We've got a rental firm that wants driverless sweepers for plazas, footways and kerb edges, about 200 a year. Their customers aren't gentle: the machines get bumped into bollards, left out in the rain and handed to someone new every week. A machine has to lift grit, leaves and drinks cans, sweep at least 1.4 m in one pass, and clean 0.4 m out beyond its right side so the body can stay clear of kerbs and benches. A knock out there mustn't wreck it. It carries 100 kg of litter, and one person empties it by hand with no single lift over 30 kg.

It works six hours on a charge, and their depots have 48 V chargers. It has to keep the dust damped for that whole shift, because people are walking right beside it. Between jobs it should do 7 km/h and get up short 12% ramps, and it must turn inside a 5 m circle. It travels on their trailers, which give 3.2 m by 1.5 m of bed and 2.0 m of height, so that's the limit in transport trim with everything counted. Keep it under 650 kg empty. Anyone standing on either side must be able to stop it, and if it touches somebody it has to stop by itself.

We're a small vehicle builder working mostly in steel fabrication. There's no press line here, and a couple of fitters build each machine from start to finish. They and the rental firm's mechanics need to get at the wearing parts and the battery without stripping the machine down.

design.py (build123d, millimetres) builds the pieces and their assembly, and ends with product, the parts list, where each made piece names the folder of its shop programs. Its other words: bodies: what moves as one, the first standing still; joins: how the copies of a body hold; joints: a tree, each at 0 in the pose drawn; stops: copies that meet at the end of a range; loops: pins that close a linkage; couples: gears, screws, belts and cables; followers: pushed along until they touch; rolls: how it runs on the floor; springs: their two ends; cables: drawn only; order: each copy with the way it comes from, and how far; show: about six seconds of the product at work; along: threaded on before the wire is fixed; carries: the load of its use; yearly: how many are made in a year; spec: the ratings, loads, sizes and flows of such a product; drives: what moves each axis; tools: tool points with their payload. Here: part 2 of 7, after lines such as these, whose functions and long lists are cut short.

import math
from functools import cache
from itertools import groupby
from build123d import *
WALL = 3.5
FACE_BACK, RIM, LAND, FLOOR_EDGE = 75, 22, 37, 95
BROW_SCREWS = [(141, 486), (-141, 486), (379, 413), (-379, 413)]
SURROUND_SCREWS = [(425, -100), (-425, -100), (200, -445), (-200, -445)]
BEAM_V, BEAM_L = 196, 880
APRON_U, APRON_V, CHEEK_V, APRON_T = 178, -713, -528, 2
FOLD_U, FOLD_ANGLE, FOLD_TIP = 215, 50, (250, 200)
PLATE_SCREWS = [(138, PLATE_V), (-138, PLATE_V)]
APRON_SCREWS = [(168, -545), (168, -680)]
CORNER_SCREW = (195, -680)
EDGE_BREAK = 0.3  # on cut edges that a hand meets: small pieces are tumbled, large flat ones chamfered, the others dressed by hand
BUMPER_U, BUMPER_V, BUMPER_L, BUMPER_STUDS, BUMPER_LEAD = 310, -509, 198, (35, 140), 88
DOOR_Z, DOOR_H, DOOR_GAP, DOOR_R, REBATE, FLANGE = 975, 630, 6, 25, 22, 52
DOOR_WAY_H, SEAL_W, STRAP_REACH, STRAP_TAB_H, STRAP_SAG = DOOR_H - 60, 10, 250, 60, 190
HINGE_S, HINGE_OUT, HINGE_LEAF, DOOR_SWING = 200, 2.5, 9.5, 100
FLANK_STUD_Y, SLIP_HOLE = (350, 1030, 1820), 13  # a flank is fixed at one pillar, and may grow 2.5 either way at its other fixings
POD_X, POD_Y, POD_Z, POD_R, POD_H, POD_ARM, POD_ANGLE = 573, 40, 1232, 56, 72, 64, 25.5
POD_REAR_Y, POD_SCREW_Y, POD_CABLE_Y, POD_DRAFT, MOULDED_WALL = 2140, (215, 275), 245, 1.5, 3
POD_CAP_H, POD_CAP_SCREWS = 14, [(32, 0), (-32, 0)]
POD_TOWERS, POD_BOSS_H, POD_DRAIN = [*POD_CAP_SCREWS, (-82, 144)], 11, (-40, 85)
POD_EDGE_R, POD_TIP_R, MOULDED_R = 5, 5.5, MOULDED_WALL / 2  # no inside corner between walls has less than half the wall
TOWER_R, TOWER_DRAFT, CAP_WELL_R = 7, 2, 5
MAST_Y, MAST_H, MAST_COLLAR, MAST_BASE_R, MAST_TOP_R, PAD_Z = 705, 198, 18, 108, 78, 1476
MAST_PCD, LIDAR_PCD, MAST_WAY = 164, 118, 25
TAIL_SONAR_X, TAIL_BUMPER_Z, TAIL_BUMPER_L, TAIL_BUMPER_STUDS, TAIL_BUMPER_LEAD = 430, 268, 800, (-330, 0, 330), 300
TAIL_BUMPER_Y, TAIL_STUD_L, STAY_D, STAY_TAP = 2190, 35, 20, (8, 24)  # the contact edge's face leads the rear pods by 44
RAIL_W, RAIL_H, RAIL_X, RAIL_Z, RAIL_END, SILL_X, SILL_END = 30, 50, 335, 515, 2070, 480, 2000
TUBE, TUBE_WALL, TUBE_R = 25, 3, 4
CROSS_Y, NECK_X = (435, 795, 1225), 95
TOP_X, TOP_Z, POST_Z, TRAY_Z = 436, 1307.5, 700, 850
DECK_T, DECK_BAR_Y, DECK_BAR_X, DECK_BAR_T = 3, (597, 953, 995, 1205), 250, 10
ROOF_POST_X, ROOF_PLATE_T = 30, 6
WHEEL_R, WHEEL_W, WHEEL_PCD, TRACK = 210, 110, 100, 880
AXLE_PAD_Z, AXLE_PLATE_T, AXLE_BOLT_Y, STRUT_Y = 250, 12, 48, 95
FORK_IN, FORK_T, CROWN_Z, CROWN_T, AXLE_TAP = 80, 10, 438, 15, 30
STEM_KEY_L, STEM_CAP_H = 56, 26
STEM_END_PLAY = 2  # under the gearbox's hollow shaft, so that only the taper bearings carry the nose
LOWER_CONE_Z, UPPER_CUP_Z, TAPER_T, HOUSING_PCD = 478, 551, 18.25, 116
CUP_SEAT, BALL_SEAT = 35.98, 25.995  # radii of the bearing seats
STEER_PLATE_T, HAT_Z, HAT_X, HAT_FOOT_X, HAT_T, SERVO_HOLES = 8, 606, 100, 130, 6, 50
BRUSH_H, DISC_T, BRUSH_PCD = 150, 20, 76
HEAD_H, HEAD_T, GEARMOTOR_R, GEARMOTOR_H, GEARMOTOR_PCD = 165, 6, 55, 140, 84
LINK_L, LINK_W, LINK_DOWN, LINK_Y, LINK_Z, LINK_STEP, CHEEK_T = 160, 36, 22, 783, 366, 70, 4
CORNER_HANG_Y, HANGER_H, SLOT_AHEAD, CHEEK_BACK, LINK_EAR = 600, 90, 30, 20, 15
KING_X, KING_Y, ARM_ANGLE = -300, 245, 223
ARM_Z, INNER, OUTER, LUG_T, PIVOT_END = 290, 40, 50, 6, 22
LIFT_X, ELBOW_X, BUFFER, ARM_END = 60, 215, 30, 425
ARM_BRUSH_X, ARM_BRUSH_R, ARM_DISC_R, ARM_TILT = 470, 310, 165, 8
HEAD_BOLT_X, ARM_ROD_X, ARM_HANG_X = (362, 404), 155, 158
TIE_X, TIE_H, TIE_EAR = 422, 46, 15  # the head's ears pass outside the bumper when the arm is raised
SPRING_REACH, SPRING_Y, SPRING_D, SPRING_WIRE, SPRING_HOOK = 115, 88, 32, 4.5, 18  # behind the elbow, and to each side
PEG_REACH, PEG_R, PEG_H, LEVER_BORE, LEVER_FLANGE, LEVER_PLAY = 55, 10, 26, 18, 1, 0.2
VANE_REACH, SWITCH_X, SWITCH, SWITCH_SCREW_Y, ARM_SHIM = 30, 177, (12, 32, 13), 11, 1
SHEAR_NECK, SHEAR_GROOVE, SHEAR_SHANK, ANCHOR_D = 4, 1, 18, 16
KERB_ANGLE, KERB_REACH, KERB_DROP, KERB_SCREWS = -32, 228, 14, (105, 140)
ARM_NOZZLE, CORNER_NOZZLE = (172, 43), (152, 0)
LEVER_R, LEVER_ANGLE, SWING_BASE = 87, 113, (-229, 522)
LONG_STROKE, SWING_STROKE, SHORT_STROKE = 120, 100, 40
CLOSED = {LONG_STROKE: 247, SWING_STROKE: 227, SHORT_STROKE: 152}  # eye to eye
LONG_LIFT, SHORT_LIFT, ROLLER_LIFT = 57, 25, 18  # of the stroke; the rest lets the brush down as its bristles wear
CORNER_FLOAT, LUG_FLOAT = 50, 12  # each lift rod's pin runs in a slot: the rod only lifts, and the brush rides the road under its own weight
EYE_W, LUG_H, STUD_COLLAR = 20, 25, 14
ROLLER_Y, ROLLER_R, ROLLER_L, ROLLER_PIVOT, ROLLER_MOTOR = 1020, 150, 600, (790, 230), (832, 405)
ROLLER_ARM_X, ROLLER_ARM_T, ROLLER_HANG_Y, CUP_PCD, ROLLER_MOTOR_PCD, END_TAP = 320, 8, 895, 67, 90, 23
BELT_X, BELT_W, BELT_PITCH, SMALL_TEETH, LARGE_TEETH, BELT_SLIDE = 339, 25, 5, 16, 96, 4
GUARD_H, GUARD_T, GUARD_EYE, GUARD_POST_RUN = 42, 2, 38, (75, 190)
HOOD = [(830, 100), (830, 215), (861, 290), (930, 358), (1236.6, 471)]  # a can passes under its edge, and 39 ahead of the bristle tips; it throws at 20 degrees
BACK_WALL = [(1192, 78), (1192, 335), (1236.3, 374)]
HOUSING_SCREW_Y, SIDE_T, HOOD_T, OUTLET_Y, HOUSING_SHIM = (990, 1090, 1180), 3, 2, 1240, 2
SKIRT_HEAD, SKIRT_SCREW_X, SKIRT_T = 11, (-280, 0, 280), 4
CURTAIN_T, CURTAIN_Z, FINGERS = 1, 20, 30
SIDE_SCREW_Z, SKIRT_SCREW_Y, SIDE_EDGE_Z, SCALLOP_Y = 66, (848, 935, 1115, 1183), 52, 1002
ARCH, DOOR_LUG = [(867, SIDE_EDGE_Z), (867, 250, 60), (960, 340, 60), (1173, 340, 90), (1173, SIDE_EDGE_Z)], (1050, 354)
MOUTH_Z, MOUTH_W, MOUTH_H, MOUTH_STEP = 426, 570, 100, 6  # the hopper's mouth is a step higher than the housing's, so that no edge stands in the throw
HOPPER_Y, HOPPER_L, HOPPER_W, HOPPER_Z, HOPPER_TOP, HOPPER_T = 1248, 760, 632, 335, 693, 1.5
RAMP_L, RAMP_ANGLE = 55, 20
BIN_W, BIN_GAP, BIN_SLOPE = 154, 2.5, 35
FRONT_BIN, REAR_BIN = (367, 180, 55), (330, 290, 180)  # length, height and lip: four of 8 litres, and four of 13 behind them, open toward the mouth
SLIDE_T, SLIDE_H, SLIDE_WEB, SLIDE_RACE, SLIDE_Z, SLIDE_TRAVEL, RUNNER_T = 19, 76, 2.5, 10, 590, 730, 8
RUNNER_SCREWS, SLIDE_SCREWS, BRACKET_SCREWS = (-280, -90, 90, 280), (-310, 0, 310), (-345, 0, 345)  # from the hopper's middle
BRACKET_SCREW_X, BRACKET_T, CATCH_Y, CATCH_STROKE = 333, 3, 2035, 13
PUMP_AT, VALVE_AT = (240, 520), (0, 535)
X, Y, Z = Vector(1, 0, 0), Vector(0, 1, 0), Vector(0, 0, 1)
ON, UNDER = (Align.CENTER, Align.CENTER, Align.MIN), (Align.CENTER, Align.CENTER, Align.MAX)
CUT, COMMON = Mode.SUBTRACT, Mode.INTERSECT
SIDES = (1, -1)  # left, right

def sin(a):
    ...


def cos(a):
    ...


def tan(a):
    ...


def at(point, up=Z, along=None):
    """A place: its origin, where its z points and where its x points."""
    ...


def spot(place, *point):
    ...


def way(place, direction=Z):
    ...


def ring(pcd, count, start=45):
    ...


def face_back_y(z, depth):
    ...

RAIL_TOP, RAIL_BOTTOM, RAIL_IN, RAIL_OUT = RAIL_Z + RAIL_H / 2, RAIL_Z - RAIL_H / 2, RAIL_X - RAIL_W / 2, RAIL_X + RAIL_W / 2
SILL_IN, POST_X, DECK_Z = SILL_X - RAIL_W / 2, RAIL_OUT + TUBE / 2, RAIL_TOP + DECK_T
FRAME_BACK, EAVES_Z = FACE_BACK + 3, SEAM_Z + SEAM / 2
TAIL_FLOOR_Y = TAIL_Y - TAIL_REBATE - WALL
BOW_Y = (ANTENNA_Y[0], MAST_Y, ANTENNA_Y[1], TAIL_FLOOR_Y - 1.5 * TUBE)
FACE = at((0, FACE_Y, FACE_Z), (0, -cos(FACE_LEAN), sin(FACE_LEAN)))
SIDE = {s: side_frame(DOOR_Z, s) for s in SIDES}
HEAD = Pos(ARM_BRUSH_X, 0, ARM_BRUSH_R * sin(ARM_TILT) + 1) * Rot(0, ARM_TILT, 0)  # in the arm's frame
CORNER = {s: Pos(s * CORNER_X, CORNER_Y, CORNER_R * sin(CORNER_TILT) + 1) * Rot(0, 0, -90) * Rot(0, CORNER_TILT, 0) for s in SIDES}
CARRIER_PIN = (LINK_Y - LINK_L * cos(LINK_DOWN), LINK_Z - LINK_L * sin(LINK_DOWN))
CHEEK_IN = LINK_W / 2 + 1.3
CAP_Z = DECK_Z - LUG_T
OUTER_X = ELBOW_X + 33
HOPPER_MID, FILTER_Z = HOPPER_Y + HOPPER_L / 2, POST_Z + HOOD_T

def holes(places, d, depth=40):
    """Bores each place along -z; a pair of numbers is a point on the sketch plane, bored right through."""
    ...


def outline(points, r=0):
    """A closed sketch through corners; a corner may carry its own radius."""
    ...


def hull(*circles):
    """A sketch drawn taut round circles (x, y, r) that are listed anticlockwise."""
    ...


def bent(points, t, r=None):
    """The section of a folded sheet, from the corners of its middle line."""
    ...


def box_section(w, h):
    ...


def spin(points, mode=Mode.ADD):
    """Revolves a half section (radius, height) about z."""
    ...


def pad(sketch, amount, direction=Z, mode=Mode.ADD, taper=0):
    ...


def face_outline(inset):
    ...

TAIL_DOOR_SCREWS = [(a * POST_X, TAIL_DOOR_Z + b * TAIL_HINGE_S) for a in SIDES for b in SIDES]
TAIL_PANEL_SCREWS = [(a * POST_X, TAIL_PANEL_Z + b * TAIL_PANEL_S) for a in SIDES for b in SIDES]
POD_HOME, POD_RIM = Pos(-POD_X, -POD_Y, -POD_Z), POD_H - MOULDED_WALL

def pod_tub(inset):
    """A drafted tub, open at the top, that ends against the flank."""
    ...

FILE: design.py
@cache
def make_pod_lid():
    """Turned over, it fits the other hand of pod."""
    with BuildPart() as p:
        with BuildSketch() as rim:
            add(Pos(0, 0, -POD_RIM) * pod_tub(0).faces().sort_by(Axis.Z)[-1])
            corners = rim.vertices().filter_by(lambda v: v.Y > 1).sort_by(Axis.Y)
            fillet(corners[2:], POD_TIP_R)
            fillet([rim.vertices().sort_by_distance(v)[0] for v in corners[:2]], MOULDED_R)
        pad(rim.sketch, MOULDED_WALL)
        holes(POD_TOWERS, 4)
    return p.part


@cache
def pod_cap_form(inset):
    top, floor, r, brim = POD_CAP_H - inset, MOULDED_WALL - inset, CAP_WELL_R + inset, CAP_WELL_R + 2 * MOULDED_WALL
    with BuildPart(mode=Mode.PRIVATE) as well:  # for a screw's head
        spin([(0, floor), (r, floor, MOULDED_R + inset / 3), (r + (top - floor) * tan(POD_DRAFT), top, MOULDED_R + MOULDED_WALL - inset), (brim, top), (brim, top + 1), (0, top + 1)])
    with BuildPart() as p:
        spin([(0, 0), (POD_R - inset, 0), (POD_R - inset - top * tan(POD_DRAFT), top, POD_EDGE_R - inset), (0, top)])
        with Locations(*POD_CAP_SCREWS):
            add(well.part, mode=CUT)
    return p.part


@cache
def make_pod_cap():
    with BuildPart() as p:
        add(pod_cap_form(0))
        add(pod_cap_form(MOULDED_WALL), mode=CUT)
        holes(POD_CAP_SCREWS, 4)
    return p.part


@cache
def mast_form(inset):
    neck, step = MAST_TOP_R - 6 - inset, MAST_H - MAST_COLLAR - inset
    with BuildPart() as p:
        spin([(0, 0.5), (MAST_BASE_R - inset, 0.5), (MAST_TOP_R - inset + inset / 6, step, 4 - inset), (neck + 0.4, step, 1 + inset / 2), (neck, MAST_H - inset, 3 - 0.6 * inset), (0, MAST_H - inset)])
    return p.part


@cache
def mast_moulding():
    with BuildPart() as p:
        add(mast_form(0))
        add(mast_form(MOULDED_WALL), mode=CUT)
        holes([Pos(*q, MAST_H) for q in ring(LIDAR_PCD, 3, 90)], 6.6, 5)
    return p.part


@cache
def make_mast_cover():
    with BuildPart() as p:
        add(mast_moulding())
        holes([Pos(0, 0, MAST_H)], MAST_WAY, 5)  # for the lidar's plug; the drill takes the sprue's stub with it
    return p.part


# ---------------------------------------------------------------- Chassis and upper frame


def tube(axis, length, w=TUBE, h=TUBE):
    """Box tube from the origin along an axis; w lies along the next axis."""
    across_it = Vector(axis.Z, axis.X, axis.Y)
    pad(Plane((0, 0, 0), x_dir=across_it, z_dir=axis) * box_section(w, h), length, axis)


def mitre_to_face(z):
    """Cuts a tube that starts at y = 0 and lies at height z to the back of the face frame."""
    split(bisect_by=Plane((0, face_back_y(z, FRAME_BACK), 0), z_dir=-way(FACE)))


RAIL_START = CROSS_Y[0] + RAIL_W / 2


def main_rail(side):
    with BuildPart() as p:
        tube(Y, RAIL_END - RAIL_START, RAIL_H, RAIL_W)
        holes([Pos(side * (BRACKET_SCREW_X - RAIL_X), HOPPER_MID + y - RAIL_START, RAIL_H / 2) for y in BRACKET_SCREWS], 6, 5)
        for wall, d in ((-side, 6.6), (side, 12)):  # the housing's screws pass the outer wall and bear on the inner one
            holes([at((wall * RAIL_W / 2, y - RAIL_START, 0), wall * X) for y in HOUSING_SCREW_Y], d, 5)
        if side > 0:
            holes([Pos(0, CATCH_Y - RAIL_START, RAIL_H / 2)], 8.5, 5)  # takes the hopper's plunger
        else:
            holes([at((-RAIL_W / 2, ROLLER_HANG_Y - RAIL_START, 0), -X)], 10.2, 5)  # locates the roller actuator's stud
    return p.part


@cache
def make_left_rail():
    return main_rail(1)


@cache
def make_right_rail():
    return main_rail(-1)


@cache
def make_sill():
    with BuildPart() as p:
        tube(Y, SILL_END, RAIL_H, RAIL_W)
        mitre_to_face(RAIL_Z)
        holes([at((RAIL_W / 2, y, 0), X) for y in FLANK_STUD_Y], 12, RAIL_W)
        holes([at((RAIL_W / 2, y, 0), X) for y in HOUSING_SCREW_Y], 12, RAIL_W)  # a driver reaches the roller housing's screws
    return p.part


@cache
def make_front_member():
    with BuildPart() as p:
        tube(X, 2 * SILL_IN, RAIL_W, RAIL_H)
    return p.part


@cache
def make_cross_member():
    with BuildPart() as p:
        tube(X, 2 * RAIL_IN, RAIL_W, RAIL_H)
    return p.part


@cache
def make_outrigger():
    with BuildPart() as p:
        tube(X, SILL_IN - RAIL_OUT, RAIL_W, RAIL_H)
    return p.part


@cache
def make_nose_beam():
    with BuildPart() as p:
        tube(Y, RAIL_START - RAIL_W, RAIL_H, RAIL_W)
        mitre_to_face(RAIL_Z)
    return p.part


@cache
def make_neck_beam():
    with BuildPart() as p:
        tube(Y, CROSS_Y[1] - CROSS_Y[0] - RAIL_W, RAIL_H, RAIL_W)
    return p.part


@cache
def make_deck_beam():
    with BuildPart() as p:
        tube(Y, CROSS_Y[2] - CROSS_Y[1] - RAIL_W, RAIL_H, RAIL_W)
    return p.part


@cache
def make_anchor_beam():
    """It takes the swing actuator's thrust to the right rail and neck beam."""
    with BuildPart() as p:
        tube(X, RAIL_IN - NECK_X - RAIL_W / 2, RAIL_W, RAIL_H)
        holes([Pos(RAIL_IN + SWING_BASE[0], 0, RAIL_H / 2)], ANCHOR_D, RAIL_H)
    return p.part


@cache
def make_axle_strut():
    with BuildPart() as p:
        tube(Z, RAIL_BOTTOM - AXLE_PAD_Z - AXLE_PLATE_T, RAIL_W, RAIL_H)
    return p.part


@cache
def make_axle_plate():
    with BuildPart() as p:
        with BuildSketch():
            RectangleRounded(56, 2 * STRUT_Y + 70, 8)
        extrude(amount=AXLE_PLATE_T)
        holes([(0, s * AXLE_BOLT_Y) for s in SIDES], 12)
    return p.part


PILLAR = SIDE[1] * Pos(0, 0, -REBATE - WALL - TUBE / 2) * Rot(-90, 0, 0)  # z runs up the leaning pillar


@cache
def make_pillar():
    with BuildPart() as p:
        with BuildSketch(Plane.XY.offset(-500)):
            add(box_section(TUBE, TUBE))
        extrude(amount=900)
        split(bisect_by=Plane(PILLAR.inverse() * Pos(0, 0, RAIL_TOP)))
        split(bisect_by=Plane(PILLAR.inverse() * Pos(0, 0, TOP_Z - TUBE / 2)), keep=Keep.BOTTOM)
        holes([PILLAR.inverse() * SIDE[1] * Pos(0, s * HINGE_S, -REBATE) for s in SIDES], 6, 8)
    return p.part


@cache
def make_top_rail():
    with BuildPart() as p:
        tube(Y, BOW_Y[-1] + TUBE / 2)
        mitre_to_face(TOP_Z)
    return p.part


@cache
def make_roof_bow():
    with BuildPart() as p:
        tube(X, 2 * TOP_X - TUBE)
    return p.part


ROOF_PLATE_Z = PAD_Z - WALL - ROOF_PLATE_T


@cache
def make_roof_post():
    with BuildPart() as p:
        tube(Z, ROOF_PLATE_Z - TOP_Z - TUBE / 2)
    return p.part


@cache
def make_antenna_plate():
    with BuildPart() as p:
        Cylinder(48, ROOF_PLATE_T, align=ON)
        holes([(0, 0)], 20)  # M20 x 1.5
    return p.part


@cache
def make_mast_plate():
    with BuildPart() as p:
        Cylinder(MAST_PCD / 2 + 12, ROOF_PLATE_T, align=ON)
        holes([(0, 0)], 22)
        holes(ring(MAST_PCD, 4), 6)
    return p.part


TAIL_POST_Z = TAIL_BUMPER_Z - 20


@cache
def make_tail_post():
    with BuildPart() as p:
        tube(Z, TOP_Z + TUBE / 2 - TAIL_POST_Z)
        holes([at((0, TUBE / 2, z - TAIL_POST_Z), Y) for x, z in TAIL_DOOR_SCREWS[:2] + TAIL_PANEL_SCREWS[:2]], 6, 5)
    return p.part


@cache
def make_bumper_stay():
    """It stands on a tail post and passes through the tail's skin."""
    return tapped_post(TAIL_BUMPER_Y - TUBE - TAIL_FLOOR_Y, STAY_D, *STAY_TAP)


@cache
def make_bumper_beam():
    """The contact edge lies on its top face, and covers the holes through which its screws go in."""
    middle = TAIL_BUMPER_L / 2
    with BuildPart() as p:
        tube(X, TAIL_BUMPER_L)
        chamfer(p.edges().filter_by(Plane.YZ), EDGE_BREAK)
        holes([Pos(middle + x, 0, TUBE / 2) for x in (*TAIL_BUMPER_STUDS, TAIL_BUMPER_LEAD)], 6.6, TUBE)
        for wall, d in ((1, 15), (-1, 9)):
            holes([at((middle + s * POST_X, 0, wall * TUBE / 2), wall * Z) for s in SIDES], d, 5)
    return p.part


@cache
def make_lock_keeper():
    with BuildPart() as p:
        with BuildSketch():
            RectangleRounded(22, 50, 2)
        extrude(amount=4)
    return p.part


@cache
def make_deck_post():
    with BuildPart() as p:
        tube(Z, POST_Z - RAIL_BOTTOM)
    return p.part


TRAY_SCREW_Z = TRAY_Z - 20


@cache
def make_tray_post():
    with BuildPart() as p:
        tube(Z, TRAY_Z - 8 - RAIL_BOTTOM)
        holes([at((TUBE / 2, 0, TRAY_SCREW_Z - RAIL_BOTTOM), X)], 6, 5)
    return p.part


BUMPER_HOLES = [(s * (BUMPER_U + u), BUMPER_V) for s in SIDES for u in BUMPER_STUDS]


@cache
def make_face_frame():
    with BuildPart() as p:
        with BuildSketch():
            add(face_outline(10))
            add(outline([(-490, -330), (-490, CHEEK_V + 4, 8), (4 - APRON_U, CHEEK_V + 4, 10), (4 - APRON_U, APRON_V + 14, 8), (FOLD_U - 4, APRON_V + 14, 8),
                         (FOLD_U - 4, CHEEK_V + 4, 10), (470, CHEEK_V + 4, 8), (490, CHEEK_V + 18, 8), (490, -330)]))
            add(face_outline(FLOOR_EDGE - 3) & (Pos(0, -385) * Face.make_rect(1000, 2000).moved(Pos(0, 1000))), mode=CUT)
            with Locations((15, -620)):
                RectangleRounded(210, 100, 20, mode=CUT)
        extrude(amount=3)
        holes(BROW_SCREWS + SURROUND_SCREWS + PLATE_SCREWS + APRON_SCREWS + [CORNER_SCREW], 6)
        holes(BUMPER_HOLES + [(s * (BUMPER_U + BUMPER_LEAD), BUMPER_V) for s in SIDES], 6.6)
    return p.part


@cache
def make_camera_beam():
    with BuildPart() as p:
        tube(X, BEAM_L, RAIL_H, RAIL_W)
    return p.part


DECK_Y = (RAIL_START + 8, CROSS_Y[2] + RAIL_W / 2 - 5)


def ears(centre, length):
    """The two screw holes of a bought unit."""
    return [(centre[0] + s * (length / 2 + 8), centre[1]) for s in SIDES]


@cache
def make_deck():
    with BuildPart() as p:
        with BuildSketch():
            add(outline([(s * (RAIL_OUT - 5), DECK_Y[k]) for s, k in ((-1, 0), (1, 0), (1, 1), (-1, 1))], 8))
            with Locations((0, 700), (0, 880)), GridLocations(400, 1, 2, 1):
                RectangleRounded(150, 100, 25, mode=CUT)  # air for the battery
        extrude(amount=DECK_T)
        holes([SWING_BASE], ANCHOR_D + 0.5)
        holes(ears(PUMP_AT, 110) + ears(VALVE_AT, 40), 5)
    return p.part


@cache
def make_deck_bar():
    with BuildPart() as p:
        with BuildSketch():
            RectangleRounded(2 * DECK_BAR_X + 50, 26, 3)
        extrude(amount=DECK_BAR_T)
        holes([(s * DECK_BAR_X, 0) for s in SIDES], 8)
    return p.part


# ---------------------------------------------------------------- Steering and front hub

@cache
def make_steering_plate():
    with BuildPart() as p:
        with BuildSketch():
            RectangleRounded(2 * HAT_FOOT_X + 30, 200, 12)
        extrude(amount=STEER_PLATE_T)
        holes([(0, 0)], 90.6)
        holes(ring(HOUSING_PCD, 4), 11)
        holes([(a * HAT_FOOT_X, b * 45) for a in SIDES for b in SIDES], 8)
    return p.part


@cache
def make_steering_housing():
    """Origin on the flange's top face. Seats P7 for two 30207 bearings and the lip seal."""
    low, top = LOWER_CONE_Z - 16 - RAIL_TOP, HOUSING_TOP - RAIL_TOP
    lower, upper = LOWER_CONE_Z + TAPER_T - RAIL_TOP, UPPER_CUP_Z - RAIL_TOP
    with BuildPart() as p:
        spin([(36.8, low), (44, low), (45, low + 1), (45, -12), (69, -12), (70, -11), (70, -1), (69, 0), (45, 0), (45, top - 1), (44, top), (36.8, top), (CUP_SEAT, top - 0.8),
              (CUP_SEAT, upper), (32, upper), (32, lower), (CUP_SEAT, lower), (CUP_SEAT, low + 0.8)])
        holes(ring(HOUSING_PCD, 4), 10)
    return p.part


STEM_TOP = HAT_Z + HAT_T + STEM_KEY_L + 8
STEM_KEY_Z, STEM_FOOT, HOUSING_TOP = STEM_TOP - 5 - STEM_KEY_L / 2, CROWN_Z + CROWN_T, UPPER_CUP_Z + 20


def keyway(r, z, length, w, depth):
    """A closed keyseat on the +x side of a shaft, DIN 6885 A."""
    with BuildSketch(Plane((r - depth, 0, z), x_dir=Z, z_dir=X)) as seat:
        SlotOverall(length, w)
    pad(seat.sketch, depth + 1, X, CUT)


@cache
def make_steering_stem():
    """Origin on the fork crown's top face; the bar comes quenched and tempered."""
    collar, seat, shoulder, top = [z - STEM_FOOT for z in (LOWER_CONE_Z, UPPER_CUP_Z + TAPER_T, HAT_Z + HAT_T - STEM_END_PLAY, STEM_TOP)]
    with BuildPart() as p:
        spin([(0, 2 - CROWN_T), (14.3, 2 - CROWN_T), (14.9, 2.6 - CROWN_T), (14.9, 0), (22.5, 0), (22.5, collar - 1), (21.5, collar),
              (17.51, collar, 1.2), (17.51, seat - 2), (17.5, seat - 1), (17.5, seat + 13), (16, seat + 14.5),  # seats m6, then M35 x 1.5
              (16, shoulder - 2), (15.2, shoulder), (12.48, shoulder), (12.48, top - 1), (11.5, top), (0, top)])
        keyway(12.5, STEM_KEY_Z - STEM_FOOT, STEM_KEY_L, 8, 4)
    return p.part


@cache
def make_steering_cap():
    """Origin on the housing's top face, over which it is pressed; it carries the upper lip seal."""
    top = STEM_CAP_H
    with BuildPart() as p:
        spin([(45.6, -10), (49, -10), (49, 16), (47, 18), (29, 18), (29, top - 1), (28, top), (24, top), (23.5, top - 0.5), (23.5, top - 7), (18, top - 7), (18, 14),
              (40, 14), (40, 0), (44.96, 0), (44.96, -9.4)])
    return p.part


@cache
def make_fork_crown():
    with BuildPart() as p:
        with BuildSketch():
            RectangleRounded(2 * (FORK_IN + FORK_T + 8), 110, 8)
        extrude(amount=CROWN_T)
        holes([(0, 0)], 30.2)
    return p.part


@cache
def make_fork_leg():
    with BuildPart() as p:
        with BuildSketch():
            add(outline([(-26, -26, 24), (26, -26, 24), (48, CROWN_Z - WHEEL_R), (-48, CROWN_Z - WHEEL_R)]))
        extrude(amount=FORK_T)
        holes([(0, 0)], 12.5)
    return p.part


@cache
def make_servo_bridge():
    rise = HAT_Z - RAIL_TOP - STEER_PLATE_T
    half = [(HAT_X, rise + HAT_T / 2), (HAT_X, HAT_T / 2), (HAT_FOOT_X + 15, HAT_T / 2)]
    with BuildPart() as p:
        with BuildSketch(Plane.XZ):
            add(bent([(-x, z) for x, z in half[::-1]] + half, HAT_T, 8))
        extrude(amount=70, both=True)
        holes([Pos(0, 0, rise + HAT_T)], 60, 8)
        holes([Pos(a * SERVO_HOLES, b * SERVO_HOLES, rise + HAT_T) for a in SIDES for b in SIDES], 9, 8)
        holes([Pos(a * HAT_FOOT_X, b * 45, HAT_T) for a in SIDES for b in SIDES], 9, 8)
    return p.part


@cache
def make_front_hub():
    """Seats K7 for two sealed 6205 bearings; four M12 on a 100 circle."""
    with BuildPart() as p:
        spin([(26.6, -50), (32, -50), (33, -49), (33, -7), (64, -7), (65, -6), (65, 4), (64, 5), (33, 5), (33, 49), (32, 50), (26.6, 50), (BALL_SEAT, 49.4),
              (BALL_SEAT, 35), (22.5, 35), (22.5, -35), (BALL_SEAT, -35), (BALL_SEAT, -49.4)])
        holes(ring(WHEEL_PCD, 4), 12)
    return p.part


@cache
def make_front_axle():
    half = [(15, 35), (12.5, 35), (12.5, FORK_IN - 0.8), (11.7, FORK_IN), (0, FORK_IN)]
    with BuildPart() as p:
        spin([(r, -z) for r, z in half[::-1]] + half)
        holes([at((0, 0, s * FORK_IN), s * Z) for s in SIDES], 12, AXLE_TAP)
    return p.part


@cache
def make_axle_sleeve():
    with BuildPart() as p:
        spin([(13, 0), (16, 0), (16, FORK_IN - 50), (13, FORK_IN - 50), (12.6, FORK_IN - 50.4), (12.6, 0.4)])
    return p.part


# ---------------------------------------------------------------- Pins, bushes and lugs

LINK_GRIP, EYE_GRIP, ARM_GRIP = 2 * (CHEEK_IN + CHEEK_T) + 0.4, EYE_W + 1 + 2 * CHEEK_T + 0.4, OUTER + 2 * LUG_T + ARM_SHIM + 0.4
STUD_PIN_R, STUD_GRIP, LEVER_STACK = 9.95 / 2, EYE_W + 0.4, 2 * (LEVER_PLAY + LEVER_FLANGE + LUG_T) + ARM_SHIM
ELBOW_GRIP = ARM_GRIP + LEVER_STACK
PIN_PLAY = {10: 0.05, 16: 0.1}  # the arm's bushes close in as they are pressed


def clip_end(d, grip):
    """Half section of a pin's end, with the groove of a DIN 6799 clip."""
    r, (root, width) = d / 2 - PIN_PLAY[d] / 2, {10: (4, 1.05), 16: (6, 1.35)}[d]
    return [(r, grip), (root, grip), (root, grip + width), (r, grip + width), (r, grip + 3.2), (r - 0.8, grip + 4), (0, grip + 4)]


def pin(d, grip):
    """Origin under the head; the shank runs up z."""
    with BuildPart() as p:
        spin([(0, -3), (0.75 * d - 0.5, -3), (0.75 * d, -2.5), (0.75 * d, 0), (d / 2 - PIN_PLAY[d] / 2, 0), *clip_end(d, grip)])
    return p.part


@cache
def make_link_pin():
    return pin(10, LINK_GRIP)


@cache
def make_eye_pin():
    return pin(10, EYE_GRIP)


@cache
def make_arm_pin():
    return pin(16, ARM_GRIP)


@cache
def make_elbow_pin():
    return pin(16, ELBOW_GRIP)


@cache
def make_short_stud():
    """A weld-in stud for an actuator's eye or the kerb roller."""
    with BuildPart() as p:
        spin([(0, -3), (4.5, -3), (5, -2.5), (5, 0), (9, 0), (9, STUD_COLLAR - 0.5), (8.5, STUD_COLLAR), (STUD_PIN_R, STUD_COLLAR), *clip_end(10, STUD_COLLAR + STUD_GRIP)])
    return p.part


@cache
def make_anchor_stud():
    """The swing actuator's base; its shank passes deck and anchor beam, and is welded above and below."""
    foot, r = -DECK_T - RAIL_H - 4, (ANCHOR_D - 0.1) / 2
    with BuildPart() as p:
        spin([(0, foot), (r - 0.5, foot), (r, foot + 0.5), (r, 0), (10, 0), (10, STUD_COLLAR - 0.5), (9.5, STUD_COLLAR), (STUD_PIN_R, STUD_COLLAR), *clip_end(10, STUD_COLLAR + STUD_GRIP)])
    return p.part


@cache
def make_shear_stud():
    """Its neck lies at the face of the rod's eye and shears at about 2.5 kN, under the 3 kN that the swing actuator holds; a snagged arm then folds back."""
    neck, pin_foot = SHEAR_NECK / 2, STUD_COLLAR + SHEAR_GROOVE
    with BuildPart() as p:
        spin([*shank(8, SHEAR_SHANK), (9, 0), (9, STUD_COLLAR - 0.5), (8.5, STUD_COLLAR), (neck, STUD_COLLAR), (neck, pin_foot), (STUD_PIN_R, pin_foot),
              *clip_end(10, STUD_COLLAR + STUD_GRIP)])
    return p.part


BUSH_FLANGE = (OUTER - INNER) / 2 - ARM_SHIM - 0.2  # shims of 0.3 to 1.5 are picked to suit the tubes as welded and coated


@cache
def make_arm_bush():
    with BuildPart() as p:
        spin([(8.5, -10), (9.5, -10), (10.02, -9.5), (10.02, 0), (15, 0), (15, BUSH_FLANGE - 0.5), (14.5, BUSH_FLANGE), (8.5, BUSH_FLANGE), (8, BUSH_FLANGE - 0.5), (8, -9.5)])
    return p.part


def lug(height, slot=0):
    """Origin at the pin; its foot lies toward -y."""
    with BuildPart() as p:
        with BuildSketch():
            add(outline([(-12, -height), (12, -height), (12, 12, 11), (-12, 12, 11)]))
            with Locations((0, -slot / 2)):
                SlotCenterToCenter(slot, 10.2, rotation=90, mode=CUT) if slot else Circle(5.1, mode=CUT)
        extrude(amount=CHEEK_T / 2, both=True)
    return p.part


@cache
def make_actuator_lug():
    return lug(LUG_H)


@cache
def make_hanger_lug():
    return lug(HANGER_H)


@cache
def make_float_lug():
    return lug(LUG_H, LUG_FLOAT)


@cache
def make_strap_tab():
    return lug(STRAP_TAB_H)


@cache
def make_end_washer():
    with BuildPart() as p:
        Cylinder(16, 4, align=ON)
        holes([(0, 0)], 8.5)
    return p.part


# ---------------------------------------------------------------- Corner brush lift

HANG_Z = POST_Z - HANGER_H


@cache
def make_hanger_plate():
    with BuildPart() as p:
        with BuildSketch():
            with Locations((0, 25)):
                RectangleRounded(SILL_IN - RAIL_OUT, 80, 6)
        extrude(amount=LUG_T)
    return p.part


@cache
def make_chassis_cheek():
    """Origin at the upper pivot, x aft. It hooks under the outrigger."""
    front, under = CROSS_Y[1] - RAIL_W / 2 - LINK_Y, RAIL_BOTTOM - LINK_Z
    with BuildPart() as p:
        with BuildSketch():
            add(outline([(-16, -LINK_STEP - 16, 14), (CHEEK_BACK, -LINK_STEP - 16, 14), (CHEEK_BACK, under), (front, under), (front, under + 45), (-42, under, 20)]))
        extrude(amount=CHEEK_T / 2, both=True)
        holes([(0, 0), (0, -LINK_STEP)], 10.2)
    return p.part


@cache
def make_cheek_web():
    """It joins the backs of two chassis cheeks into a channel, from the lower pivot up to the outrigger."""
    with BuildPart() as p:
        Box(2 * CHEEK_IN, RAIL_BOTTOM - LINK_Z + LINK_STEP, CHEEK_T, align=(Align.CENTER, Align.MIN, Align.MIN))
    return p.part


@cache
def make_lift_link():
    """A channel, open upward; its back is cut away at both eyes."""
    t, half = 3, LINK_W / 2
    with BuildPart() as p:
        with BuildSketch(Plane.YZ.offset(-13)):
            add(bent([(t / 2 - half, 13), (t / 2 - half, -17.5), (half - t / 2, -17.5), (half - t / 2, 13)], t))
        extrude(amount=LINK_L + 26)
        with BuildSketch(Plane.XZ):
            with Locations((LINK_L / 2, 0)):
                SlotCenterToCenter(LINK_L, 24)
                Rectangle(LINK_L - 2 * LINK_EAR, 20, align=(Align.CENTER, Align.MAX))
        extrude(amount=half, both=True, mode=COMMON)
        holes([at((x, half, 0), Y) for x in (0, LINK_L)], 12, LINK_W)  # H7 for the bushes
    return p.part


def gearmotor_holes():
    holes([(0, 0)], 30)
    holes(ring(GEARMOTOR_PCD, 4), 6.6)


@cache
def make_carrier_plate():
    """Origin on the brush's axis, x forward."""
    with BuildPart() as p:
        with BuildSketch():
            add(hull((-95, -24, 12), (0, 0, GEARMOTOR_R + 6), (-95, 24, 12)))
            add(hull((0, 0, 40), (*CORNER_NOZZLE, 16)))
        extrude(amount=HEAD_T)
        gearmotor_holes()
        holes([CORNER_NOZZLE], 10)  # M10 x 1
    return p.part


@cache
def make_carrier_cheek():
    """Origin at the upper pivot, x aft; its foot stands on the tilted carrier plate."""
    heel, toe = [spot(CORNER[1], x, 0, HEAD_H + HEAD_T) - Vector(0, *CARRIER_PIN) for x in (-105, -62)]
    with BuildPart() as p:
        with BuildSketch():
            add(outline([(toe.Y, toe.Z), (heel.Y, heel.Z), (16, -LINK_STEP + 10, 20), (16, 16, 14), (-SLOT_AHEAD - 16, 16, 14)]))
            with Locations((-SLOT_AHEAD, -CORNER_FLOAT / 2)):
                SlotCenterToCenter(CORNER_FLOAT, 10.2, rotation=90, mode=CUT)
        extrude(amount=CHEEK_T / 2, both=True)
        holes([(0, 0), (0, -LINK_STEP)], 10.2)
    return p.part


HUB_LOW, HUB_TOP = BRUSH_H - DISC_T - 10, BRUSH_H + 8


@cache
def make_brush_hub():
    """Origin on the flange's underside. Bore 20 H7 with a DIN 6885 keyway."""
    low = HUB_LOW - BRUSH_H
    with BuildPart() as p:
        spin([(10.5, low), (19, low), (19.9, low + 0.9), (19.9, 0), (49.5, 0), (50, 0.5), (50, 7.5), (49.5, 8), (10.5, 8), (10, 7.5), (10, low + 0.5)])
        Box(12.8, 6, 100, align=(Align.MIN, Align.CENTER, Align.CENTER), mode=CUT)
        holes(ring(BRUSH_PCD, 3, 60), 8)
    return p.part


# ---------------------------------------------------------------- Outreach arm

STUB_Z = CAP_Z - OUTER / 2
POST_FOOT = ARM_Z + 45
SWING_PIN = (LEVER_R * cos(LEVER_ANGLE), LEVER_R * sin(LEVER_ANGLE))


@cache
def make_kingpin_stub():
    with BuildPart() as p:
        tube(Y, RAIL_START - RAIL_W - KING_Y + PIVOT_END, INNER, INNER)
        holes([Pos(0, PIVOT_END, INNER / 2)], 20, INNER)  # H7 for the bushes
    return p.part


@cache
def make_swing_post():
    with BuildPart() as p:
        tube(Z, CAP_Z - POST_FOOT, OUTER, OUTER)
    return p.part


@cache
def make_swing_cap():
    with BuildPart() as p:
        with BuildSketch():
            add(hull((0, 0, 30), (LIFT_X + 18, -22, 8), (ARM_HANG_X + 8, -12, 8), (ARM_HANG_X + 8, 12, 8), (LIFT_X + 18, 22, 8)))
            add(hull((0, 0, 27), (*SWING_PIN, 16)))
        extrude(amount=LUG_T)
        holes([(0, 0)], 16.2)
        holes([SWING_PIN], 8.2)
    return p.part


@cache
def make_cap_rib():
    """It carries the lift actuator's pull back to the swing post."""
    with BuildPart() as p:
        with BuildSketch():
            add(outline([(20, 0), (ARM_HANG_X + 10, 0), (ARM_HANG_X + 10, 8), (LIFT_X + OUTER / 2, 22, 30), (20, 10)]))
        extrude(amount=LUG_T / 2, both=True)
    return p.part


@cache
def make_swing_lug():
    with BuildPart() as p:
        with BuildSketch():
            add(outline([(-21, -21, 20), (LIFT_X - OUTER / 2, -21), (LIFT_X - OUTER / 2, 21), (-21, 21, 20)]))
        extrude(amount=LUG_T)
        holes([(0, 0)], 16.2)
    return p.part

@cache
def make_post_cheek():
    with BuildPart() as p:
        with BuildSketch():
            add(outline([(-21, -21, 20), (21, -21, 20), (21, 95, 3), (-21, 95, 3)]))
        extrude(amount=LUG_T / 2, both=True)
        holes([(0, 0)], 16.2)
    return p.part


@cache
def make_inner_arm():
    length = ELBOW_X - LIFT_X
    with BuildPart() as p:
        tube(X, length + 2 * PIVOT_END, INNER, INNER)
        holes([at((PIVOT_END, INNER / 2, 0), Y), Pos(PIVOT_END + length, 0, INNER / 2)], 20, INNER)  # H7 for the bushes
        holes([Pos(PIVOT_END + SWITCH_X - LIFT_X, s * SWITCH_SCREW_Y, INNER / 2) for s in SIDES], 3, 5)
    return p.part


@cache
def make_buffer_lever():
    """Two of these, one turned over, cross on the elbow pin like scissors. The spring shuts their jaws on the outer arm's stop and their tails on the inner arm's,
    so the elbow stays straight up to 33 N m, against 20 N m of brush drag; at the end of its travel it takes 63 N m."""
    jaw, hook, notch = PEG_REACH + PEG_R, -SPRING_REACH, 4
    outer, inner = SPRING_Y + notch, SPRING_Y - 11
    with BuildPart() as p:
        with BuildSketch():
            add(outline([(jaw, -PEG_R, 3), (24, -PEG_R, 5), (19, 19, 18), (hook + 33, outer, 10), (hook - 12, outer, 4), (hook - 12, inner, 4),
                         (hook + 24, inner, 8), (-jaw, PEG_R, 3), (-24, PEG_R, 5), (-18, -24, 18), (24, -32, 20), (jaw, -PEG_R - 12, 5)]))
            with Locations((hook, outer)):
                Circle(notch, mode=CUT)
        extrude(amount=LUG_T / 2, both=True)
        holes([(0, 0)], LEVER_BORE)  # H7 for the bush
    return p.part


@cache
def make_elbow_plate():
    """Its vane leaves the arm switch when the buffer has yielded 12 degrees."""
    with BuildPart() as p:
        with BuildSketch():
            add(outline([(-20, -20, 14), (85, -20, 5), (85, 20, 5), (-20, 20, 14), (-20, 3), (-VANE_REACH, 3, 1), (-VANE_REACH, -3, 1), (-20, -3)]))
        extrude(amount=LUG_T)
        holes([(0, 0)], 16.2)
    return p.part


@cache
def make_spring_plate():
    """It carries the outer arm's stop. Its two horns meet the inner arm's at the ends of the buffer's travel."""
    tip = PEG_REACH + 13
    with BuildPart() as p:
        with BuildSketch():
            add(hull((0, 0, 22), (20, -26, 14), (80, -14, 6), (80, 14, 6), (20, 26, 14)))
            horn = Rot(0, 0, -BUFFER) * outline([(0, PEG_R), (0, 44), (-tip, PEG_R + 16, 4), (-tip, PEG_R, 3)])
            add([horn, horn.mirror(Plane.XZ)])
        extrude(amount=LUG_T)
        holes([(0, 0)], 16.2)
        holes([(PEG_REACH, 0)], 2 * PEG_R + 0.2)
    return p.part


@cache
def make_elbow_stop():
    with BuildPart() as p:
        Cylinder(PEG_R, PEG_H, align=ON)
    return p.part


@cache
def make_outer_arm():
    with BuildPart() as p:
        tube(X, ARM_END - OUTER_X, OUTER, OUTER)
        holes([at((x - OUTER_X, OUTER / 2, 0), Y) for x in HEAD_BOLT_X], 8.5, OUTER)
    return p.part


@cache
def make_head_cheek():
    """Origin on the arm's centre line; the larger hole lets the brush's tilt be set."""
    heel, toe = [spot(HEAD, x, 0, HEAD_H + HEAD_T) - Vector(HEAD_BOLT_X[0], 0, ARM_Z) for x in (-150, -62)]
    reach, tie, top = HEAD_BOLT_X[1] - HEAD_BOLT_X[0], TIE_X - HEAD_BOLT_X[0], TIE_H + TIE_EAR
    with BuildPart() as p:
        with BuildSketch():
            add(outline([(heel.X, heel.Z), (toe.X, toe.Z), (tie + TIE_EAR, top, 10), (tie - 10, top, 10), (tie - 28, 22, 10), (-20, 22, 10)]))
        extrude(amount=CHEEK_T / 2, both=True)
        holes([(0, 0)], 8.5)
        holes([(reach, 0)], 10)
        holes([(tie, TIE_H)], 16)  # hose and lead are tied here
    return p.part


@cache
def make_head_plate():
    """The guard over the arm's brush; origin on the brush's axis."""
    with BuildPart() as p:
        with BuildSketch():
            Circle(ARM_DISC_R + 8)
            add(outline([(-158, -42, 10), (-60, -150, 30), (30, -200), (200, -200), (200, 200), (60, 200), (-40, 95, 30), (-158, 42, 10)]), mode=COMMON)
            with Locations(ARM_NOZZLE):
                Circle(14)
            with Locations((75, 85), (5, -105)):
                SlotOverall(55, 28, rotation=-30, mode=CUT)
        extrude(amount=HEAD_T)
        gearmotor_holes()
        holes([ARM_NOZZLE], 10)  # M10 x 1
        holes([(r * cos(KERB_ANGLE), r * sin(KERB_ANGLE)) for r in KERB_SCREWS], 6)
    return p.part


@cache
def make_kerb_bracket():
    t = 4
    with BuildPart() as p:
        with BuildSketch(Plane.XZ):
            add(bent([(KERB_SCREWS[0] - 14, t / 2), (ARM_DISC_R + 14, t / 2), (KERB_REACH - 26, t / 2 - KERB_DROP), (KERB_REACH + 14, t / 2 - KERB_DROP)], t))
        extrude(amount=16, both=True)
        holes([(r, 0) for r in KERB_SCREWS], 6.6)
        holes([(KERB_REACH, 0)], 10.2)
    return p.part


@cache
def make_kerb_roller():
    with BuildPart() as p:
        spin([(5.6, 0), (35, 0, 8), (35, EYE_W, 8), (5.6, EYE_W), (5.1, EYE_W - 0.5), (5.1, 0.5)])
    return p.part


# ---------------------------------------------------------------- Roller

ROLLER_Z = ROLLER_R + 1
ROLLER_ROD = (ROLLER_HANG_Y, RAIL_Z - CLOSED[SHORT_STROKE] - ROLLER_LIFT)
ARM_OUT = ROLLER_ARM_X + ROLLER_ARM_T
HOUSING_OUT = RAIL_IN - HOUSING_SHIM  # shims are picked to fill the gap to the rails
HOUSING_IN = HOUSING_OUT - SIDE_T
ROLLER_EYE_X, SHELF_Z = -RAIL_OUT - STUD_COLLAR - STUD_GRIP / 2, ROLLER_ROD[1] - LUG_H - ROLLER_ARM_T
CURTAIN_SCREW_Z, SKIRT_SCREW_Z = HOOD[0][1] + SKIRT_HEAD, BACK_WALL[0][1] + SKIRT_HEAD


def housing_side():
    with BuildPart() as p:
        with BuildSketch():
            add(outline([(HOOD[0][0] - 1, SIDE_EDGE_Z, 3), (BACK_WALL[0][0] + 1, SIDE_EDGE_Z, 3), (BACK_WALL[0][0] + 1, 150), (OUTLET_Y - 3, 330), (OUTLET_Y - 3, RAIL_BOTTOM - 3),
                         (1205, RAIL_BOTTOM - 3, 4), (1205, RAIL_TOP - 4, 6), (965, RAIL_TOP - 4, 6), (965, 410, 30),
                         (HOOD[0][0] + 2, 262, 20), (ROLLER_PIVOT[0] - 28, 262, 25), (ROLLER_PIVOT[0] - 28, 198, 25), (HOOD[0][0] - 1, 150)]))
            add(outline([(ROLLER_Y - 46, 0), (ROLLER_Y + 38, 0), (ROLLER_Y + 38, 245, 20), (ROLLER_Y - 46, 245, 20)]), mode=CUT)  # the hub rises and falls here
        extrude(amount=SIDE_T)
        holes([ROLLER_PIVOT], 23)  # H7 for the bush
        holes([(y, RAIL_Z) for y in HOUSING_SCREW_Y], 6.6)
        holes([(y, SIDE_SCREW_Z) for y in SKIRT_SCREW_Y], 6)
    return p.part


@cache
def make_housing_side():
    return housing_side()


@cache
def make_arched_side():
    """The worn roller is drawn out through its arch."""
    with BuildPart() as p:
        add(housing_side())
        pad(outline(ARCH), SIDE_T, mode=CUT)
        holes([DOOR_LUG], 6)
    return p.part


@cache
def make_roller_door():
    """It fills the arch, and hangs on its lug and on the skirt's strip."""
    with BuildPart() as p:
        with BuildSketch(mode=Mode.PRIVATE) as leaf:
            add(outline([(y, z if radius else 0, *radius) for y, z, *radius in ARCH]))
            offset(amount=-1)
        add(housing_side())
        pad(leaf.sketch, SIDE_T, mode=COMMON)
    return p.part


@cache
def make_door_lug():
    with BuildPart() as p:
        with BuildSketch():
            with Locations((0, -16)):
                RectangleRounded(28, 56, 6)
        extrude(amount=SIDE_T)
        holes([(0, 0)], 6.6)
    return p.part


def housing_wall(points):
    with BuildPart() as p:
        with BuildSketch(Plane.YZ):
            add(bent(points, HOOD_T))
        extrude(amount=HOUSING_IN, both=True)
        holes([at((x, points[0][0] + 3, points[0][1] + SKIRT_HEAD), Y) for x in SKIRT_SCREW_X], 6.6, 6)
    return p.part


@cache
def make_roller_hood():
    return housing_wall(HOOD)


@cache
def make_roller_back_wall():
    return housing_wall(BACK_WALL)


@cache
def make_outlet_plate():
    with BuildPart() as p:
        with BuildSketch():
            RectangleRounded(2 * HOUSING_OUT, 2 * (RAIL_BOTTOM - 3 - MOUTH_Z), 4)
            with Locations((0, -MOUTH_STEP / 2)):
                RectangleRounded(MOUTH_W, MOUTH_H - MOUTH_STEP, 12, mode=CUT)
        extrude(amount=3)
    return p.part


def skirt(length, screws, drop):
    with BuildPart() as p:
        with BuildSketch():
            add(outline([(-length / 2, -drop), (length / 2, -drop), (length / 2, SKIRT_HEAD), (-length / 2, SKIRT_HEAD)], 3))
        extrude(amount=SKIRT_T)
        holes([(x, 0) for x in screws], 6.6)
    return p.part


def clamp_strip(length, screws):
    with BuildPart() as p:
        with BuildSketch():
            RectangleRounded(length, 20, 3)
        extrude(amount=2)
        holes([(x, 0) for x in screws], 6.6)
    return p.part


def scalloped(blank):
    """Room for a lift arm when the roller is let right down."""
    with BuildPart() as p:
        add(blank)
        pad(Pos(SCALLOP_Y - SKIRT_MID, 0) * outline([(-45, 12), (-15, -2, 20), (15, -2, 20), (45, 12)]), SKIRT_T, mode=CUT)
    return p.part


SKIRT_MID, SKIRT_L = (HOOD[0][0] + BACK_WALL[0][0]) / 2, BACK_WALL[0][0] - HOOD[0][0]


@cache
def make_cross_skirt():
    return skirt(2 * HOUSING_IN, SKIRT_SCREW_X, SKIRT_SCREW_Z - 6)


@cache
def make_inlet_curtain():
    """Leaves and grit pass under it; a can pushes its fingers aside."""
    drop = CURTAIN_SCREW_Z - CURTAIN_Z
    with BuildPart() as p:
        with BuildSketch():
            add(outline([(-HOUSING_IN, -drop), (HOUSING_IN, -drop), (HOUSING_IN, SKIRT_HEAD), (-HOUSING_IN, SKIRT_HEAD)], 3))
            with Locations((0, -drop)), GridLocations(2 * HOUSING_IN / FINGERS, 1, FINGERS - 1, 1):
                RectangleRounded(2.5, 2 * (drop - SKIRT_HEAD), 1, mode=CUT)
        extrude(amount=CURTAIN_T)
        holes([(x, 0) for x in SKIRT_SCREW_X], 6.6)
    return p.part


@cache
def make_side_skirt():
    return scalloped(skirt(SKIRT_L, [y - SKIRT_MID for y in SKIRT_SCREW_Y], SIDE_SCREW_Z - 4))


@cache
def make_cross_strip():
    return clamp_strip(2 * HOUSING_IN - 20, SKIRT_SCREW_X)


@cache
def make_side_strip():
    return scalloped(clamp_strip(SKIRT_L, [y - SKIRT_MID for y in SKIRT_SCREW_Y]))


def from_pivot(point):
    return point[0] - ROLLER_PIVOT[0], point[1] - ROLLER_PIVOT[1]


def roller_arm(lobe, lobe_r):
    """Origin on the pivot, x aft; the pivot hole has two flats."""
    roller = from_pivot((ROLLER_Y, ROLLER_Z))
    with BuildPart() as p:
        with BuildSketch():
            add(hull((0, 0, 26), (*roller, 44), (*lobe, lobe_r)))
            with BuildSketch(mode=CUT):
                Circle(10.1)
                Rectangle(30, 15.2, mode=COMMON)
            with Locations(((roller[0] + lobe[0]) / 2.8, (roller[1] + lobe[1]) / 4)):
                Circle(32, mode=CUT)
        extrude(amount=ROLLER_ARM_T)
        holes([roller], 44)
        holes([(roller[0] + a, roller[1] + b) for a, b in ring(CUP_PCD, 3, 90)], 6)
    return p.part


BELT_ANGLE = math.degrees(math.atan2(ROLLER_Z - ROLLER_MOTOR[1], ROLLER_Y - ROLLER_MOTOR[0]))
GUARD_POSTS = [(ROLLER_MOTOR[0] + run * cos(BELT_ANGLE), ROLLER_MOTOR[1] + run * sin(BELT_ANGLE)) for run in GUARD_POST_RUN]


@cache
def make_drive_arm():
    """The motor slides in its slots to take the belt on and to tension it."""
    motor = from_pivot(ROLLER_MOTOR)
    with BuildPart() as p:
        add(roller_arm(motor, 62))
        with BuildSketch():
            with Locations(motor):
                SlotCenterToCenter(2 * BELT_SLIDE, 40.4, rotation=BELT_ANGLE)
                with Locations(*ring(ROLLER_MOTOR_PCD, 4)):
                    SlotCenterToCenter(2 * BELT_SLIDE, 6.6, rotation=BELT_ANGLE)
        extrude(amount=ROLLER_ARM_T, mode=CUT)
    return p.part


def tapped_post(height, d=16, thread=6, depth=16):
    with BuildPart() as p:
        spin([(0, 0), (d / 2, 0), (d / 2, height - 0.5), (d / 2 - 0.5, height), (0, height)])
        holes([Pos(0, 0, height)], thread, depth)
    return p.part


@cache
def make_guard_post():
    return tapped_post(GUARD_H)


@cache
def guard_mould(inset):
    """Origin on the drive arm's outer face."""
    with BuildPart() as p:
        top = Pos(0, 0, GUARD_H + GUARD_T - inset) * hull((*ROLLER_MOTOR, 23 - inset), (ROLLER_Y, ROLLER_Z, 86 - inset))
        pad(top, GUARD_H + 30, -Z, taper=-3)
        fillet(p.edges().group_by(Axis.Z)[-1], 5 - inset)
    return p.part


@cache
def make_belt_guard():
    with BuildPart() as p:
        add(guard_mould(0))
        add(guard_mould(GUARD_T), mode=CUT)
        split(bisect_by=Plane.XY.offset(1))
        holes(GUARD_POSTS, 6.6, 100)
        holes([(ROLLER_Y, ROLLER_Z)], GUARD_EYE, 100)
    return p.part


@cache
def make_idler_arm():
    return roller_arm(from_pivot((ROLLER_HANG_Y, SHELF_Z)), 28)


@cache
def make_lift_shelf():
    """Origin on the idler arm's outer face; it carries the lugs of the lift rod."""
    reach = ROLLER_EYE_X + ARM_OUT - 21
    with BuildPart() as p:
        with BuildSketch():
            add(outline([(0, -18), (0, 18), (reach, 18, 5), (reach, -18, 5)]))
        extrude(amount=ROLLER_ARM_T)
    return p.part


@cache
def make_roller_pivot_shaft():
    end = ARM_OUT - 0.3
    with BuildPart() as p:
        spin([(0, -end), (9.4, -end), (9.98, 0.6 - end), (9.98, end - 0.6), (9.4, end), (0, end)])
        with Locations(*[(0, a * 12.5, b * (ROLLER_ARM_X + 10)) for a in SIDES for b in SIDES]):
            Box(30, 10, 20, mode=CUT)
        holes([at((0, 0, s * end), s * Z) for s in SIDES], 8, END_TAP)
    return p.part


@cache
def make_bearing_cup():
    """Seat K7 for a sealed 6205 bearing."""
    with BuildPart() as p:
        spin([(26.6, 0), (41, 0), (41, 17), (40, 18), (22.5, 18), (22.5, 15), (BALL_SEAT, 15), (BALL_SEAT, 0.6)])
        holes(ring(CUP_PCD, 3, 90), 6.6)
    return p.part


PULLEY_X = ARM_OUT + 15
LUG_SLOT = (27, 12, 3)  # distance of its round end's centre from the axis, width, and the land that it leaves


def roller_hub(end):
    """Origin on the roller's end face; the plug enters the core, whose two lugs lie in its slots."""
    seat = ARM_OUT - ROLLER_L / 2
    with BuildPart() as p:
        spin([(0, -25), (33, -25), (34.8, -23.2), (34.8, 0), (40, 0), (40, 5), (39, 6), (15, 6), (15, seat), (12.5, seat), *end])
        with BuildSketch(Plane.XY.offset(-LUG_SLOT[2])):
            with Locations(*[(s * (LUG_SLOT[0] + 10), 0) for s in SIDES]):
                SlotCenterToCenter(20, LUG_SLOT[1])
        extrude(amount=-30, mode=CUT)
        holes([Pos(0, 0, end[-1][1])], 8, END_TAP)
    return p.part


@cache
def make_idler_hub():
    end = PULLEY_X - ROLLER_L / 2 - 0.3
    return roller_hub([(12.5, end - 0.6), (11.9, end), (0, end)])


PULLEY_END = BELT_X + BELT_W + 3


@cache
def make_drive_hub():
    step, end = PULLEY_X - ROLLER_L / 2 - 0.3, PULLEY_END - ROLLER_L / 2 - 0.3
    with BuildPart() as p:
        add(roller_hub([(12.5, step), (9.99, step), (9.99, end - 0.6), (9.4, end), (0, end)]))
        keyway(10, (step + end) / 2, 20, 6, 3.5)
    return p.part


# ---------------------------------------------------------------- Hopper, filter and tank

HOPPER_H = HOPPER_TOP - HOPPER_Z
CATCH_Z, SLIDE_X = RAIL_TOP + 6, HOPPER_W / 2 + RUNNER_T


@cache
def make_hopper_tub():
    t = HOPPER_T
    half = [(HOPPER_W / 2 - t / 2, t / 2), (HOPPER_W / 2 - t / 2, HOPPER_H - t / 2), (HOPPER_W / 2 + 20, HOPPER_H - t / 2)]
    with BuildPart() as p:
        with BuildSketch(Plane.XZ):
            add(bent([(-x, z) for x, z in half[::-1]] + half, t))
        extrude(amount=-(HOPPER_L - 2 * t))
    return p.part


def hopper_end():
    return outline([(-HOPPER_W / 2, 0, 3), (HOPPER_W / 2, 0, 3), (HOPPER_W / 2, HOPPER_H), (-HOPPER_W / 2, HOPPER_H)])


@cache
def make_hopper_front():
    with BuildPart() as p:
        with BuildSketch():
            add(hopper_end())
            with Locations((0, MOUTH_Z - HOPPER_Z)):
                RectangleRounded(MOUTH_W, MOUTH_H, 12, mode=CUT)
        extrude(amount=HOPPER_T)
    return p.part


@cache
def make_hopper_back():
    with BuildPart() as p:
        pad(hopper_end(), HOPPER_T)
    return p.part


@cache
def make_hopper_ramp():
    """A sill from the mouth's lower edge to the bins' lips; it lies under the roller's throw, and along it."""
    with BuildPart() as p:
        Box(HOPPER_W - 2 * HOPPER_T, RAMP_L, HOPPER_T, align=(Align.CENTER, Align.MIN, Align.MAX))
    return p.part


@cache
def bin_wall(length, height, lip):
    """A bin's side; x runs aft from the lip, and its edge rises as the litter heaps."""
    with BuildPart() as p:
        pad(outline([(0, 0, 2 * HOPPER_T), (length, 0, 2 * HOPPER_T), (length, height), ((height - lip) / tan(BIN_SLOPE), height, 40), (0, lip)]), HOPPER_T)
    return p.part


@cache
def make_front_bin_wall():
    return bin_wall(*FRONT_BIN)


@cache
def make_rear_bin_wall():
    return bin_wall(*REAR_BIN)


def bin_floor(length, height, lip):
    """Lip, floor and back, folded from one strip."""
    t = HOPPER_T
    with BuildPart() as p:
        with BuildSketch(Plane.YZ):
            add(bent([(t / 2, lip), (t / 2, t / 2), (length - t / 2, t / 2), (length - t / 2, height)], t))
        extrude(amount=BIN_W / 2 - t, both=True)
    return p.part


@cache
def make_front_bin_floor():
    return bin_floor(*FRONT_BIN)


@cache
def make_rear_bin_floor():
    return bin_floor(*REAR_BIN)


@cache
def make_bin_handle():
    return sleeve(16, 20, BIN_W - 2 * HOPPER_T)


@cache
def make_hopper_runner():
    with BuildPart() as p:
        with BuildSketch():
            RectangleRounded(HOPPER_L - 20, 25, 3)
        extrude(amount=RUNNER_T)
        holes([(y, 0) for y in RUNNER_SCREWS], 6)
    return p.part


HANDLE_REACH, HANDLE_SPAN, HANDLE_Z = 50, 200, 560


@cache
def make_hopper_handle():
    with BuildPart() as p:
        with BuildLine():
            FilletPolyline((-HANDLE_SPAN / 2, 0), (-HANDLE_SPAN / 2, HANDLE_REACH), (HANDLE_SPAN / 2, HANDLE_REACH), (HANDLE_SPAN / 2, 0), radius=20)
        with BuildSketch(Plane((-HANDLE_SPAN / 2, 0, 0), z_dir=Y)):
            Circle(6)
        sweep()
    return p.part
